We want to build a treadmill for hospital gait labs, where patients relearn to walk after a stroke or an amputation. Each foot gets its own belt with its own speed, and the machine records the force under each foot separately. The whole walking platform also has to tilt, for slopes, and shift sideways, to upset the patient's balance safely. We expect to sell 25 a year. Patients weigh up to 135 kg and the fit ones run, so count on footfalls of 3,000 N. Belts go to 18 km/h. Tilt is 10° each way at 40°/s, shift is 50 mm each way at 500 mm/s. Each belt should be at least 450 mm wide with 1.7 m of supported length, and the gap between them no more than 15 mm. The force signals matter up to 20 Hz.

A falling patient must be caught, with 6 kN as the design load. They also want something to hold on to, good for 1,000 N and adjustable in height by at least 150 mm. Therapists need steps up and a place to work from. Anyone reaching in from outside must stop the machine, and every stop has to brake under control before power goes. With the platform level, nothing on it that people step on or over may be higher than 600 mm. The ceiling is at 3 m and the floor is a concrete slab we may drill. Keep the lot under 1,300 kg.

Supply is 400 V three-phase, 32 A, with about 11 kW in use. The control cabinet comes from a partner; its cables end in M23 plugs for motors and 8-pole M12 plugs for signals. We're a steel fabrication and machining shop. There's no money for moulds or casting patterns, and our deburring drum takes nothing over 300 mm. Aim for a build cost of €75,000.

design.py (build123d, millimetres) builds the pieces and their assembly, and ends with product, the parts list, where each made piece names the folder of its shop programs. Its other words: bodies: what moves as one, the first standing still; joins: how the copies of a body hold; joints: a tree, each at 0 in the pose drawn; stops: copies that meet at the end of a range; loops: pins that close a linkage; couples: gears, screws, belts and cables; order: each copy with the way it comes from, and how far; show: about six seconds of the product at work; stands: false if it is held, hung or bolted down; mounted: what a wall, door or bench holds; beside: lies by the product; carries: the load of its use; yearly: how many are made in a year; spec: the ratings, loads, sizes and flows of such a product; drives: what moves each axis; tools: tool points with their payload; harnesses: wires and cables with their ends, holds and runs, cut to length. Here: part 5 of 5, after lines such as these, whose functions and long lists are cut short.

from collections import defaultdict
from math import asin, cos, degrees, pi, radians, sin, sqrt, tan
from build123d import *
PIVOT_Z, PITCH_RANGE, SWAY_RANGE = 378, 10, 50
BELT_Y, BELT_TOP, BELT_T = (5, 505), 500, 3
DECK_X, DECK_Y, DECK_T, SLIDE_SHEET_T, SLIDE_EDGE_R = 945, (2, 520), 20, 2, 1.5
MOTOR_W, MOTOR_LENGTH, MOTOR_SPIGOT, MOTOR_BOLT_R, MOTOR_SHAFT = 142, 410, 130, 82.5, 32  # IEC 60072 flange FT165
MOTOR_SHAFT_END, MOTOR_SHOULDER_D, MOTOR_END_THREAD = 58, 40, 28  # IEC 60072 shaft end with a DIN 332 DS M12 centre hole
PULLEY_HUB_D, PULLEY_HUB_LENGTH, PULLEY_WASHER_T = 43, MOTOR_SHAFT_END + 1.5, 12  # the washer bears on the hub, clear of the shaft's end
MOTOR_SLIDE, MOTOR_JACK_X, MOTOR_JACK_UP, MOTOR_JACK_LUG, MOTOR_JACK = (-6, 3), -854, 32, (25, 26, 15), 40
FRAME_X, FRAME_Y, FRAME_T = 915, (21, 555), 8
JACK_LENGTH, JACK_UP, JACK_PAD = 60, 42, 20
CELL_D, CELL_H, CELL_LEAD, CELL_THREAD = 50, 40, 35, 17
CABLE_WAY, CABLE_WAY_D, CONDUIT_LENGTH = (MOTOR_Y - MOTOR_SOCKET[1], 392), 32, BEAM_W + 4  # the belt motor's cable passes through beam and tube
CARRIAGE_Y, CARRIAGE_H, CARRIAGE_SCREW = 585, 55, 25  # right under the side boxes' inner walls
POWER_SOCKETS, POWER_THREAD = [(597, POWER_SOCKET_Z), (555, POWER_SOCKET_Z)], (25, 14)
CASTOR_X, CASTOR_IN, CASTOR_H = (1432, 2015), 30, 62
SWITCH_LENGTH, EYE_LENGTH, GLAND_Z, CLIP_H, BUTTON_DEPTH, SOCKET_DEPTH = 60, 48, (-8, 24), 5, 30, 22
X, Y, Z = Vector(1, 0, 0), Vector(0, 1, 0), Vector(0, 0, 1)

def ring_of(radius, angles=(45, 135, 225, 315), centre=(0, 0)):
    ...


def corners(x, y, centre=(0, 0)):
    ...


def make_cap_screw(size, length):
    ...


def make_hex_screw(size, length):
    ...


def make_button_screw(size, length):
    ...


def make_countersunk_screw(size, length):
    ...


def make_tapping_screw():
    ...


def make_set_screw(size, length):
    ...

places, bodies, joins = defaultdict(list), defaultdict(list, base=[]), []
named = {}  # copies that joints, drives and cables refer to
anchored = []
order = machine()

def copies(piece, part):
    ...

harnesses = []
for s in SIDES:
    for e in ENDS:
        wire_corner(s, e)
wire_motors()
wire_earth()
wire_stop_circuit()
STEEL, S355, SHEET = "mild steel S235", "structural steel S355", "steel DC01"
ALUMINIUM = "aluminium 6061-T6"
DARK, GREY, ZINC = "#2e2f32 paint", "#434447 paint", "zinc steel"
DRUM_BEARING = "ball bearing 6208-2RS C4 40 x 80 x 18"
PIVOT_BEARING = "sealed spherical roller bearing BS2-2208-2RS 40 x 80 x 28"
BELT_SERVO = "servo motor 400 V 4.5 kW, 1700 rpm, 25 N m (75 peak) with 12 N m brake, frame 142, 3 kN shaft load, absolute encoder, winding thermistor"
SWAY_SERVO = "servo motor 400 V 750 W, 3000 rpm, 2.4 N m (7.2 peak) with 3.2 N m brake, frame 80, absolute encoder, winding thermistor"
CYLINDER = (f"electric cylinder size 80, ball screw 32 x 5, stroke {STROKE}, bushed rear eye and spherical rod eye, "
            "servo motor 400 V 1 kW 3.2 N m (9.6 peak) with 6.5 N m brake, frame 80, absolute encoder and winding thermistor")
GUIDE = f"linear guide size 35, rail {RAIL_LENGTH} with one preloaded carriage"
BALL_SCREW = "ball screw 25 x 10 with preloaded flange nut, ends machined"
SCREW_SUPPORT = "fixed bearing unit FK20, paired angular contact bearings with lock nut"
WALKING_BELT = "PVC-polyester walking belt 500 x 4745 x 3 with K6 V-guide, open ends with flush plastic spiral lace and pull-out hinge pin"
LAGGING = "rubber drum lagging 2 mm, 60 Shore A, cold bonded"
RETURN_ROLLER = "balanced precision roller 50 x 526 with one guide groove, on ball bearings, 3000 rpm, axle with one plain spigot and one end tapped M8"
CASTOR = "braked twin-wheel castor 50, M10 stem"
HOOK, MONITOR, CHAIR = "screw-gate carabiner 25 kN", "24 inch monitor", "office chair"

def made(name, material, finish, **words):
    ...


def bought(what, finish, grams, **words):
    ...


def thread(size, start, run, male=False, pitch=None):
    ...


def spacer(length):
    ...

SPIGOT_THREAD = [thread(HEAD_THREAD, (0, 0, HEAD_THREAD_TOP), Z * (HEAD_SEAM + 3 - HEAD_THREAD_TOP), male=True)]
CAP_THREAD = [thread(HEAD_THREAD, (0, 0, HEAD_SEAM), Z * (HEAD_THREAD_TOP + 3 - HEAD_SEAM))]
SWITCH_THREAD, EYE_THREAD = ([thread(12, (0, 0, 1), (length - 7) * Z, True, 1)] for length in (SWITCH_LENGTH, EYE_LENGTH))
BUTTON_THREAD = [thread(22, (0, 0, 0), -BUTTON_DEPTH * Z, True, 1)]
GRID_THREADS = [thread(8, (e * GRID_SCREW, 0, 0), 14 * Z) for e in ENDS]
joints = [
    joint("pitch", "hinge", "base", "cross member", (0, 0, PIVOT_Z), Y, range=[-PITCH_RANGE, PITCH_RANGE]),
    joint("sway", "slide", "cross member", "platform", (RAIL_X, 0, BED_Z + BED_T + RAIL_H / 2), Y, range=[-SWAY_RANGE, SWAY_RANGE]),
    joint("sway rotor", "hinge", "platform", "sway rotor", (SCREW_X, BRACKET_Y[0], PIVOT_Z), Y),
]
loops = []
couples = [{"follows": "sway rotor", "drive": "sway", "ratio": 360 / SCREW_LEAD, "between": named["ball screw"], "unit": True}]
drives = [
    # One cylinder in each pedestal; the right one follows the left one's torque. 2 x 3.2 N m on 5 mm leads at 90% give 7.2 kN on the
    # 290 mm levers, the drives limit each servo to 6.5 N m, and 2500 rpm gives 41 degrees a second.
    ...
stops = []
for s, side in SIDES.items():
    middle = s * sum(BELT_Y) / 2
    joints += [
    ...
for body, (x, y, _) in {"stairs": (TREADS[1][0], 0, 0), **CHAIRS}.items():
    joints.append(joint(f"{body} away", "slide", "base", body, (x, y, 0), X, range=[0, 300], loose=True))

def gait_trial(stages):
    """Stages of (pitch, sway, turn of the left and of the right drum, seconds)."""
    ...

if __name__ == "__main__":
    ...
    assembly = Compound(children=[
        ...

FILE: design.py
        *copies("Cap screw M3x6", make_cap_screw(3, 6)),  # Cap screw M3x6
        *copies("Cap screw M5x20", make_cap_screw(5, 20)),  # Cap screw M5x20
        *copies("Cap screw M6x10", make_cap_screw(6, 10)),  # Cap screw M6x10
        *copies("Cap screw M6x20", make_cap_screw(6, 20)),  # Cap screw M6x20
        *copies("Cap screw M6x25", make_cap_screw(6, 25)),  # Cap screw M6x25
        *copies("Cap screw M6x35", make_cap_screw(6, 35)),  # Cap screw M6x35
        *copies("Cap screw M8x16", make_cap_screw(8, 16)),  # Cap screw M8x16
        *copies("Cap screw M8x30", make_cap_screw(8, 30)),  # Cap screw M8x30
        *copies("Cap screw M10x20", make_cap_screw(10, 20)),  # Cap screw M10x20
        *copies("Cap screw M10x25", make_cap_screw(10, 25)),  # Cap screw M10x25
        *copies("Cap screw M10x35", make_cap_screw(10, 35)),  # Cap screw M10x35
        *copies("Cap screw M12x20", make_cap_screw(12, 20)),  # Cap screw M12x20
        *copies("Cap screw M12x35", make_cap_screw(12, 35)),  # Cap screw M12x35
        *copies("Cap screw M12x40", make_cap_screw(12, 40)),  # Cap screw M12x40
        *copies("Cap screw M12x100", make_cap_screw(12, 100)),  # Cap screw M12x100
        *copies("Hex screw M10x40", make_hex_screw(10, MOTOR_JACK)),  # Hex screw M10x40
        *copies("Button screw M4x12", make_button_screw(4, 12)),  # Button screw M4x12
        *copies("Button screw M6x6", make_button_screw(6, 6)),  # Button screw M6x6
        *copies("Button screw M6x8", make_button_screw(6, 8)),  # Button screw M6x8
        *copies("Button screw M6x12", make_button_screw(6, 12)),  # Button screw M6x12
        *copies("Button screw M6x16", make_button_screw(6, 16)),  # Button screw M6x16
        *copies("Button screw M6x20", make_button_screw(6, 20)),  # Button screw M6x20
        *copies("Button screw M8x20", make_button_screw(8, 20)),  # Button screw M8x20
        *copies("Button screw M8x25", make_button_screw(8, 25)),  # Button screw M8x25
        *copies("Button screw M8x30", make_button_screw(8, 30)),  # Button screw M8x30
        *copies("Button screw M10x20", make_button_screw(10, 20)),  # Button screw M10x20
        *copies("Countersunk M8x20", make_countersunk_screw(8, 20)),  # Countersunk M8x20
        *copies("Countersunk M8x25", make_countersunk_screw(8, 25)),  # Countersunk M8x25
        *copies("Countersunk M8x40", make_countersunk_screw(8, 40)),  # Countersunk M8x40
        *copies("Countersunk M10x25", make_countersunk_screw(10, 25)),  # Countersunk M10x25
        *copies("Countersunk M12x30", make_countersunk_screw(12, 30)),  # Countersunk M12x30
        *copies("Set screw M6x12", make_set_screw(6, 12)),  # Set screw M6x12
        *copies("Set screw M8x6", make_set_screw(8, 6)),  # Set screw M8x6
        *copies("Set screw M8x20", make_set_screw(8, 20)),  # Set screw M8x20
        *copies("Set screw M8x45", make_set_screw(8, 45)),  # Set screw M8x45
        *copies("Set screw M10x16", make_set_screw(10, 16)),  # Set screw M10x16
        *copies("Set screw M10x20", make_set_screw(10, 20)),  # Set screw M10x20
        *copies("Tapping screw", make_tapping_screw()),  # Tapping screw
    ])

product = {
    "name": "Split-belt gait treadmill with pitch and sway",
    "yearly": 25,
    "pieces": {
        **made("Pedestal wall", STEEL, DARK),
        **made("Pedestal sole", STEEL, DARK),
        **made("Pedestal foot", STEEL, DARK),
        **made("Pedestal gusset", STEEL, DARK),
        **made("Pedestal post", STEEL, DARK),
        **made("Pedestal pad", STEEL, DARK),
        **made("Buffer web", STEEL, DARK),
        **made("Cylinder lug", STEEL, DARK),
        **made("Eye pin", "alloy steel 42CrMo4", "blackened steel"),
        **made("Socket plate", STEEL, DARK),
        **made("Wide socket plate", STEEL, DARK),
        **made("Floor tie", STEEL, DARK),
        **made("Tie plate", STEEL, DARK),
        **made("Front cover left", SHEET, DARK),
        **made("Front cover right", SHEET, DARK),
        **made("Rear cover left", SHEET, DARK),
        **made("Rear cover right", SHEET, DARK),
        **made("Pivot housing", S355, DARK),
        **made("Pivot cap", ALUMINIUM, DARK),
        **made("Cross tube", S355, DARK),
        **made("Journal", S355, DARK),
        **made("Lever", S355, ZINC),
        **made("Spacer ring", STEEL, ZINC),
        **made("End washer", STEEL, ZINC),
        **made("Rib", S355, DARK),
        **made("Nut rib", S355, DARK),
        **made("Rail bed", S355, DARK),
        **made("Saddle", S355, DARK),
        **made("Saddle web", STEEL, DARK),
        **made("Carriage pad", S355, ZINC),
        **made("Sway bracket", ALUMINIUM, "aluminium"),
        **made("Cross beam", S355, DARK),
        **made("Cell lug", STEEL, DARK),
        **made("Link lug", STEEL, DARK),
        **made("Box face", S355, DARK),
        **made("Box back", S355, DARK),
        **made("Box floor", S355, DARK),
        **made("Box tray", S355, DARK),
        **made("Buffer seat", S355, DARK),
        **made("Box end", STEEL, DARK),
        **made("Outrigger", S355, DARK),
        **made("Board lug", STEEL, DARK),
        **made("Board rib", S355, DARK),
        **made("End rib", S355, DARK),
        **made("Side board", "phenolic laminate", "#54585c plastic"),
        **made("Corner block", ALUMINIUM, DARK),
        **made("Amplifier board", "FR4", "green plastic"),
        **made("Inner plate", STEEL, DARK),
        **made("Outer plate", STEEL, DARK),
        **made("Deck bearer", STEEL, DARK),
        **made("Deck brace", S355, DARK),
        **made("Frame brace", STEEL, DARK),
        **made("Load bridge", S355, DARK),
        **made("Long bridge", S355, DARK),
        **made("Cell cap", S355, ZINC),
        **made("Front bulkhead", STEEL, DARK),
        **made("Torque tube", STEEL, DARK),
        **made("Motor plate", STEEL, DARK),
        **made("Motor jack lug", STEEL, DARK),
        **made("Upright flexure", "alloy steel 42CrMo4", "blackened steel"),
        **made("Level flexure", "alloy steel 42CrMo4", "blackened steel"),
        **made("Drive arm", S355, GREY),
        **made("Inner drive arm", S355, GREY),
        **made("Inner idler arm", S355, GREY),
        **made("Outer idler arm", S355, GREY),
        **made("Clamp rod", "steel C45", "blackened steel"),
        **made("Drive guard", SHEET, DARK),
        **made("Guard plate", SHEET, GREY),
        **made("Guard rim", SHEET, DARK),
        **made("Slide block", STEEL, ZINC),
        **made("Clamp block", STEEL, ZINC),
        **made("Drive slide block", STEEL, ZINC),
        **made("Drive clamp block", STEEL, ZINC),
        **made("Jack pad", STEEL, DARK),
        **made("Axle", "steel C45", "blackened steel"),
        **made("Axle sleeve", STEEL, ZINC),
        **made("Idler drum", ALUMINIUM, "aluminium"),
        **made("Drive drum", ALUMINIUM, "aluminium"),
        **made("Drum hub", ALUMINIUM, "aluminium"),
        **made("Drive hub", ALUMINIUM, "aluminium"),
        **made("Drum pulley", ALUMINIUM, "aluminium"),
        **made("Pulley washer", S355, ZINC),
        **made("Bearing retainer", STEEL, DARK),
        **made("Deck", "plywood", "#b4b4b0 paint"),
        **made("Slide sheet", "phenolic laminate", "#b4b4b0 plastic"),
        **made("Front post left", S355, GREY),
        **made("Front post right", S355, GREY),
        **made("Rear post left", S355, GREY),
        **made("Rear post right", S355, GREY),
        **made("Post socket", STEEL, DARK),
        **made("Clamp boss", STEEL, GREY),
        **made("Socket boss", STEEL, DARK, folder="clamp_boss"),
        **made("Slider tube", S355, "chrome"),
        **made("Ball head", S355, GREY, threads=SPIGOT_THREAD),
        **made("Ball cap", "steel C45", GREY, threads=CAP_THREAD),
        **made("Clamp wedge", "steel C45", "blackened steel"),
        **made("Clamp piston", "steel C45", "blackened steel"),
        **made("Ball stud", "alloy steel 42CrMo4", ZINC),
        **made("Front stub", STEEL, GREY),
        **made("Rear stub", STEEL, GREY),
        **made("Handrail", STEEL, GREY),
        **made("Arch leg left", S355, GREY),
        **made("Arch leg right", S355, GREY),
        **made("Arch sleeve", S355, GREY),
        **made("Sleeve shell", SHEET, GREY),
        **made("Arch eye", S355, GREY),
        **made("Arch plate", STEEL, DARK),
        **made("Arch socket", S355, DARK),
        **made("Arch brace", STEEL, DARK),
        **made("Front gate post", STEEL, DARK),
        **made("Front mirror post", STEEL, DARK),
        **made("Rear gate post", STEEL, DARK),
        **made("Front gate cap", "acetal (POM)", "#303134 plastic"),
        **made("Rear gate cap", "acetal (POM)", "#303134 plastic"),
        **made("Front gate foot", STEEL, DARK),
        **made("Rear gate foot", STEEL, DARK),
        **made("Stair side left", S355, DARK),
        **made("Stair side right", S355, DARK),
        **made("Tread", S355, "#808286 paint"),
        **made("Tread stiffener", STEEL, DARK),
        **made("Stair rail", STEEL, GREY),
        **made("Rail foot", S355, DARK),
        **made("Console shell", "PA12", "#b8b8ba plastic"),
        **made("Console base", "aluminium 5052-H32", "aluminium"),
        **made("Slide strip", "phenolic laminate", "#b4b4b0 plastic"),
        "Drum bearing inner": bought(DRUM_BEARING, "steel", 110),
        "Drum bearing outer": bought(DRUM_BEARING, "steel", 260),
        "Pivot bearing inner": bought(PIVOT_BEARING, "steel", 180),
        "Pivot bearing outer": bought(PIVOT_BEARING, "steel", 390),
        "Belt motor": bought(BELT_SERVO, "black paint", 30400, threads=[thread(10, (x, y, 0), -16 * Z) for x, y in ring_of(MOTOR_BOLT_R)]),
        "Belt motor shaft": bought(BELT_SERVO, "steel", 1800, threads=[thread(12, (0, 0, MOTOR_SHAFT_END), -MOTOR_END_THREAD * Z)]),
        "Motor pulley": bought(f"flanged HTD timing pulley 22-8M-40, keyed, bore 32 F7, hub {PULLEY_HUB_LENGTH} long", "blackened steel", 500),
        "Timing belt": bought("aramid-cord high-torque timing belt HTD 960-8M-40", "black rubber", 200, material="rubber"),
        "Walking belt": bought(WALKING_BELT, "#5c5d60 plastic", 8100, material="rubber"),  # PVC on fabric, listed as rubber
        "Lace pin": bought(WALKING_BELT, "#5c5d60 plastic", 3),
        "Lagging": bought(LAGGING, "black rubber", 715, material="rubber"),
        "Lagging strip": bought(LAGGING, "black rubber", 40, material="rubber"),
        "Return axle": bought(RETURN_ROLLER, "steel", 740, threads=[thread(8, (0, 0, FRAME_Y[1]), -15 * Z)]),
        "Return roller": bought(RETURN_ROLLER, ZINC, 1100),
        "Load cell": bought("tension and compression load cell 10 kN, 350 ohm bridge, M12, with lead", "stainless steel", 420,
                            threads=[thread(12, (0, 0, 0), CELL_THREAD * Z), thread(12, (0, 0, CELL_H), -CELL_THREAD * Z)]),
        "Profile rail": bought(GUIDE, "steel", 1760),
        "Carriage": bought(GUIDE, "steel", 1450, threads=[thread(8, (x, y, CARRIAGE_H), -12 * Z) for x, y in corners(CARRIAGE_SCREW, CARRIAGE_SCREW)]),
        "Sway motor": bought(SWAY_SERVO, "black paint", 3450),
        "Sway motor shaft": bought(SWAY_SERVO, "steel", 250),
        "Coupling": bought("bellows coupling 15 N m with keyed clamp hubs, 19 and 16", "aluminium", 160),
        "Screw support": bought(SCREW_SUPPORT, "blackened steel", 950),
        "Support sleeve": bought(SCREW_SUPPORT, "steel", 160),
        "Ball screw": bought(BALL_SCREW, "steel", 950),
        "Ball nut": bought(BALL_SCREW, "steel", 600),
        "Pitch cylinder": bought(CYLINDER, "aluminium", 13300),
        "Pitch rod": bought(CYLINDER, "chrome", 2500),
        "Eye ball": bought(CYLINDER, "steel", 150),
        "Pitch buffer": bought("polyurethane buffer 40 x 30, M8 stud", "#c8a020 plastic", 60, material="TPU", threads=[thread(8, (0, 0, 0), -10 * Z, male=True)]),
        "Sway buffer": bought("polyurethane buffer 40 x 40, 45 J in 15 mm, M6 insert", "#c8a020 plastic", 70, material="TPU", threads=[thread(6, (0, 0, 0), 10 * Z)]),
        "Limit switch": bought("inductive safety sensor M12, 4 mm, two OSSD outputs, off when damped, 24 V, with lead", "nickel", 30, threads=SWITCH_THREAD),
        "Photo eye": bought("single-beam safety photoelectric sensor M12, receiver, two outputs, 24 V, with lead", "black plastic", 30, threads=EYE_THREAD),
        "Photo sender": bought("single-beam safety photoelectric sensor M12, sender with test input, 24 V, with lead", "black plastic", 30, threads=EYE_THREAD),
        "Gland M20": bought("cable gland M20 x 1.5", "black plastic", 14, threads=[thread(20, (0, 0, 0), -8 * Z, True, 1.5)]),
        "Gland M25": bought("cable gland M25 x 1.5", "black plastic", 22, threads=[thread(25, (0, 0, 0), -8 * Z, True, 1.5)]),
        "Gland M16": bought("cable gland M16 x 1.5", "black plastic", 9, threads=[thread(16, (0, 0, 0), -8 * Z, True, 1.5)]),
        "Twin gland M16": bought("cable gland M16 x 1.5 with a seal for two cables", "black plastic", 9,
                                 threads=[thread(16, (0, 0, 0), -8 * Z, True, 1.5)]),
        "Power socket": bought("hybrid bulkhead coupler 630 V 30 A, 8-pole M23 plug face at each end, M25 x 1.5 body", "nickel", 130,
                               threads=[thread(POWER_THREAD[0], (0, 0, 0), -POWER_THREAD[1] * Z, True, 1.5)]),
        "Signal socket": bought("M12 panel socket, 8 pins, 30 V 2 A", "nickel", 30, threads=[thread(16, (0, 0, 0), -SOCKET_DEPTH * Z, True, 1.5)]),
        "Cable clip": bought("self-adhesive cable tie mount 19 x 19", "black plastic", 1, material="ABS"),
        "Cable sleeve": bought(f"PVC conduit 32 x 1.5, {CONDUIT_LENGTH} long", "black plastic", 17, material="PVC"),
        "Lead bush": bought("flanged cable bush for an 18 mm hole", "black plastic", 1, material="PVC"),
        "Clamp lever": bought("adjustable clamp lever with M10 x 20 screw, handle 92", GREY, 130, threads=[thread(10, (0, 0, 0), 20 * Z, male=True)]),
        "Index lever": bought("adjustable clamp lever with M10 x 20 dog-point screw, handle 92", GREY, 130, threads=[thread(10, (0, 0, 0), 20 * Z, male=True)]),
        "Stair rail plug": bought("ribbed tube plug 38 x 2", "#3c3d40 plastic", 7, material="LDPE"),
        "Handrail plug": bought("ribbed tube plug 40 x 2", "#3c3d40 plastic", 8, material="LDPE"),
        "Light grid": bought("safety light grid transceiver, type 4, 24 V 5 W", "black plastic", 1300, threads=GRID_THREADS),
        "Mirror strip": bought("deflector mirror unit for a light grid", "black plastic", 1000, threads=GRID_THREADS),

        "Cross grid": bought("safety light grid transceiver, type 4, 24 V 5 W, 560 field, side socket", "black plastic", 1300, threads=GRID_THREADS),
        "Cross mirror": bought("deflector mirror unit for a light grid, 560 field", "black plastic", 1000, threads=GRID_THREADS),
        "Castor fork": bought(CASTOR, "#303134 plastic", 80, threads=[thread(10, (0, 0, CASTOR_H), 20 * Z, male=True)]),
        "Castor wheel": bought(CASTOR, "#303134 plastic", 30),
        "Carabiner": bought(HOOK, "blackened steel", 160),
        "Carabiner gate": bought(HOOK, "blackened steel", 30),
        "Lanyard": bought("adjustable rope lanyard with EN 355 energy absorber", "#38383a plastic", 550),
        "Harness": bought("vest harness EN 361 with leg loops", "#101010 plastic", 1300),
        "Desk": bought("panel desk 1800 x 635", "#3a3c3f paint", 42000),
        "Monitor": bought(MONITOR, "#c4c4c6 plastic", 4200),
        "Screen": bought(MONITOR, "#26262c plastic", 800),
        "Keyboard": bought("wireless keyboard", "#a8a8aa plastic", 450),
        "Mouse": bought("wireless mouse", "#d8d8d8 plastic", 90),
        "Chair frame": bought(CHAIR, "chrome", 9500),
        "Chair sling": bought(CHAIR, "#161616 plastic", 2500),
        "Chair castor": bought(CHAIR, "#303134 plastic", 120),
        "Stop button": bought("emergency stop button 22 mm, two break contacts, 24 V 2 A", "#c0281e plastic", 45, threads=BUTTON_THREAD),
        "Reset button": bought("push button 22 mm, one make contact, 24 V 2 A", "#e0b020 plastic", 25, threads=BUTTON_THREAD),
        "Button nut": bought("panel nut M22 x 1", "black plastic", 2, threads=[thread(22, (0, 0, 0), 5 * Z, pitch=1)]),
        "Socket nut": bought("panel nut M16 x 1.5", "nickel", 4, threads=[thread(16, (0, 0, 0), 3 * Z, pitch=1.5)]),
        "Spacer M6x20": spacer(20),
        "Spacer M6x95": spacer(95),
        "Spacer M6x110": spacer(110),
        "Jack screw": bought(f"socket cap screw M6 x {JACK_LENGTH}, 12.9, threaded to the head, with locking patch", "blackened steel", 14,
                             threads=[thread(6, (0, 0, 0), -JACK_LENGTH * Z, male=True)]),
        "Lock washer": bought("serrated lock washer DIN 6798 A 6.4", ZINC, 0.4),
        "Floor anchor": bought("bonded anchor M16 with washer and dome nut", "blackened steel", 150),
        "Washer M10": {"bought": "ISO7089 M10"},
        "Washer M12": {"bought": "ISO7089 M12", "finish": "blackened steel"},
        "Nut M10": {"bought": "ISO4032 M10"},
        "Lock nut M10": {"bought": "ISO7040 M10"},
        "Lock nut M12x1": {"bought": "ISO4035 M12x1"},
        "Dowel 6x24": {"bought": "ISO2338 6x24"},
        "Dowel 8x24": {"bought": "ISO2338 8x24"},
        "Dowel 10x30": {"bought": "ISO2338 10x30"},
        "Standoff M3x12": {"bought": "STANDOFF M3x12"},
        "Rubber foot": {"bought": "FOOT 10x3"},
        "Cap screw M3x6": {"bought": "ISO4762 M3x6"},
        "Cap screw M5x20": {"bought": "ISO4762 M5x20", "finish": "blackened steel"},
        "Cap screw M6x10": {"bought": "ISO4762 M6x10"},
        "Cap screw M6x20": {"bought": "ISO4762 M6x20"},
        "Cap screw M6x25": {"bought": "ISO4762 M6x25"},
        "Cap screw M6x35": {"bought": "ISO4762 M6x35"},
        "Cap screw M8x16": {"bought": "ISO4762 M8x16"},
        "Cap screw M8x30": {"bought": "ISO4762 M8x30"},
        "Cap screw M10x20": {"bought": "ISO4762 M10x20"},
        "Cap screw M10x25": {"bought": "ISO4762 M10x25"},
        "Cap screw M10x35": {"bought": "ISO4762 M10x35"},
        "Cap screw M12x20": {"bought": "ISO4762 M12x20"},
        "Cap screw M12x35": {"bought": "ISO4762 M12x35"},
        "Cap screw M12x40": {"bought": "ISO4762 M12x40"},
        "Cap screw M12x100": {"bought": "ISO4762 M12x100", "finish": "blackened steel"},
        "Hex screw M10x40": {"bought": "ISO4017 M10x40"},
        "Button screw M4x12": {"bought": "ISO7380 M4x12", "finish": "blackened steel"},
        "Button screw M6x6": {"bought": "ISO7380 M6x6", "finish": "blackened steel"},
        "Button screw M6x8": {"bought": "ISO7380 M6x8", "finish": "blackened steel"},
        "Button screw M6x12": {"bought": "ISO7380 M6x12"},
        "Button screw M6x16": {"bought": "ISO7380 M6x16"},
        "Button screw M6x20": {"bought": "ISO7380 M6x20"},
        "Button screw M8x20": {"bought": "ISO7380 M8x20"},
        "Button screw M8x25": {"bought": "ISO7380 M8x25"},
        "Button screw M8x30": {"bought": "ISO7380 M8x30"},
        "Button screw M10x20": {"bought": "ISO7380 M10x20", "finish": "blackened steel"},
        "Countersunk M8x20": {"bought": "ISO10642 M8x20", "finish": "#54585c paint"},
        "Countersunk M8x25": {"bought": "ISO10642 M8x25"},
        "Countersunk M8x40": {"bought": "ISO10642 M8x40"},
        "Countersunk M10x25": {"bought": "ISO10642 M10x25"},
        "Countersunk M12x30": {"bought": "ISO10642 M12x30"},
        "Set screw M6x12": {"bought": "ISO4026 M6x12", "finish": "blackened steel"},
        "Set screw M8x6": {"bought": "ISO4026 M8x6"},
        "Set screw M8x20": {"bought": "ISO4026 M8x20"},
        "Set screw M8x45": {"bought": "ISO4026 M8x45"},
        "Set screw M10x16": {"bought": "ISO4026 M10x16", "finish": "blackened steel"},
        "Set screw M10x20": {"bought": "ISO4026 M10x20", "finish": "blackened steel"},
        "Tapping screw": {"bought": "TAPPING 2.9x9.5"},
    },
    "bodies": bodies,
    "joins": joins,
    "joints": joints,
    "stops": stops,
    "loops": loops,
    "couples": couples,
    "drives": drives,
    "tools": [{"on": named["deck", -1], "at": [-DECK_X, -sum(BELT_Y) / 2, BELT_TOP], "payload_kg": 135}],
    "harnesses": harnesses,
    "order": order,
    "show": gait_trial([(0, 0, 500, 500, 1), (PITCH_RANGE, 0, 1100, 1100, 1.2), (PITCH_RANGE, SWAY_RANGE, 1350, 1350, 0.5),
                        (0, -SWAY_RANGE, 1850, 1850, 1), (-PITCH_RANGE, 0, 2450, 2900, 1.2), (0, 0, 3000, 3900, 1.1)]),
    # A runner's footfall, a fall into the harness at the absorber's limit, the walker on a tread and on a side board, and leaning on one rail
    "carries": [{"on": [named["deck", -1]], "newtons": 3000}, {"on": [named["arch eye"]], "newtons": 6000},
                {"on": [named["treads"][1]], "newtons": 1350}, {"on": [named["board", -1]], "newtons": 1350},
                {"on": [named["handrail", -1]], "newtons": 1000}],
    "stands": False,
    "mounted": anchored,
    "beside": [named["desk"]],  # it stands on the floor by its own weight
    "spec": {"grams": 1000000, "volts": 400, "watts": 11000},
}
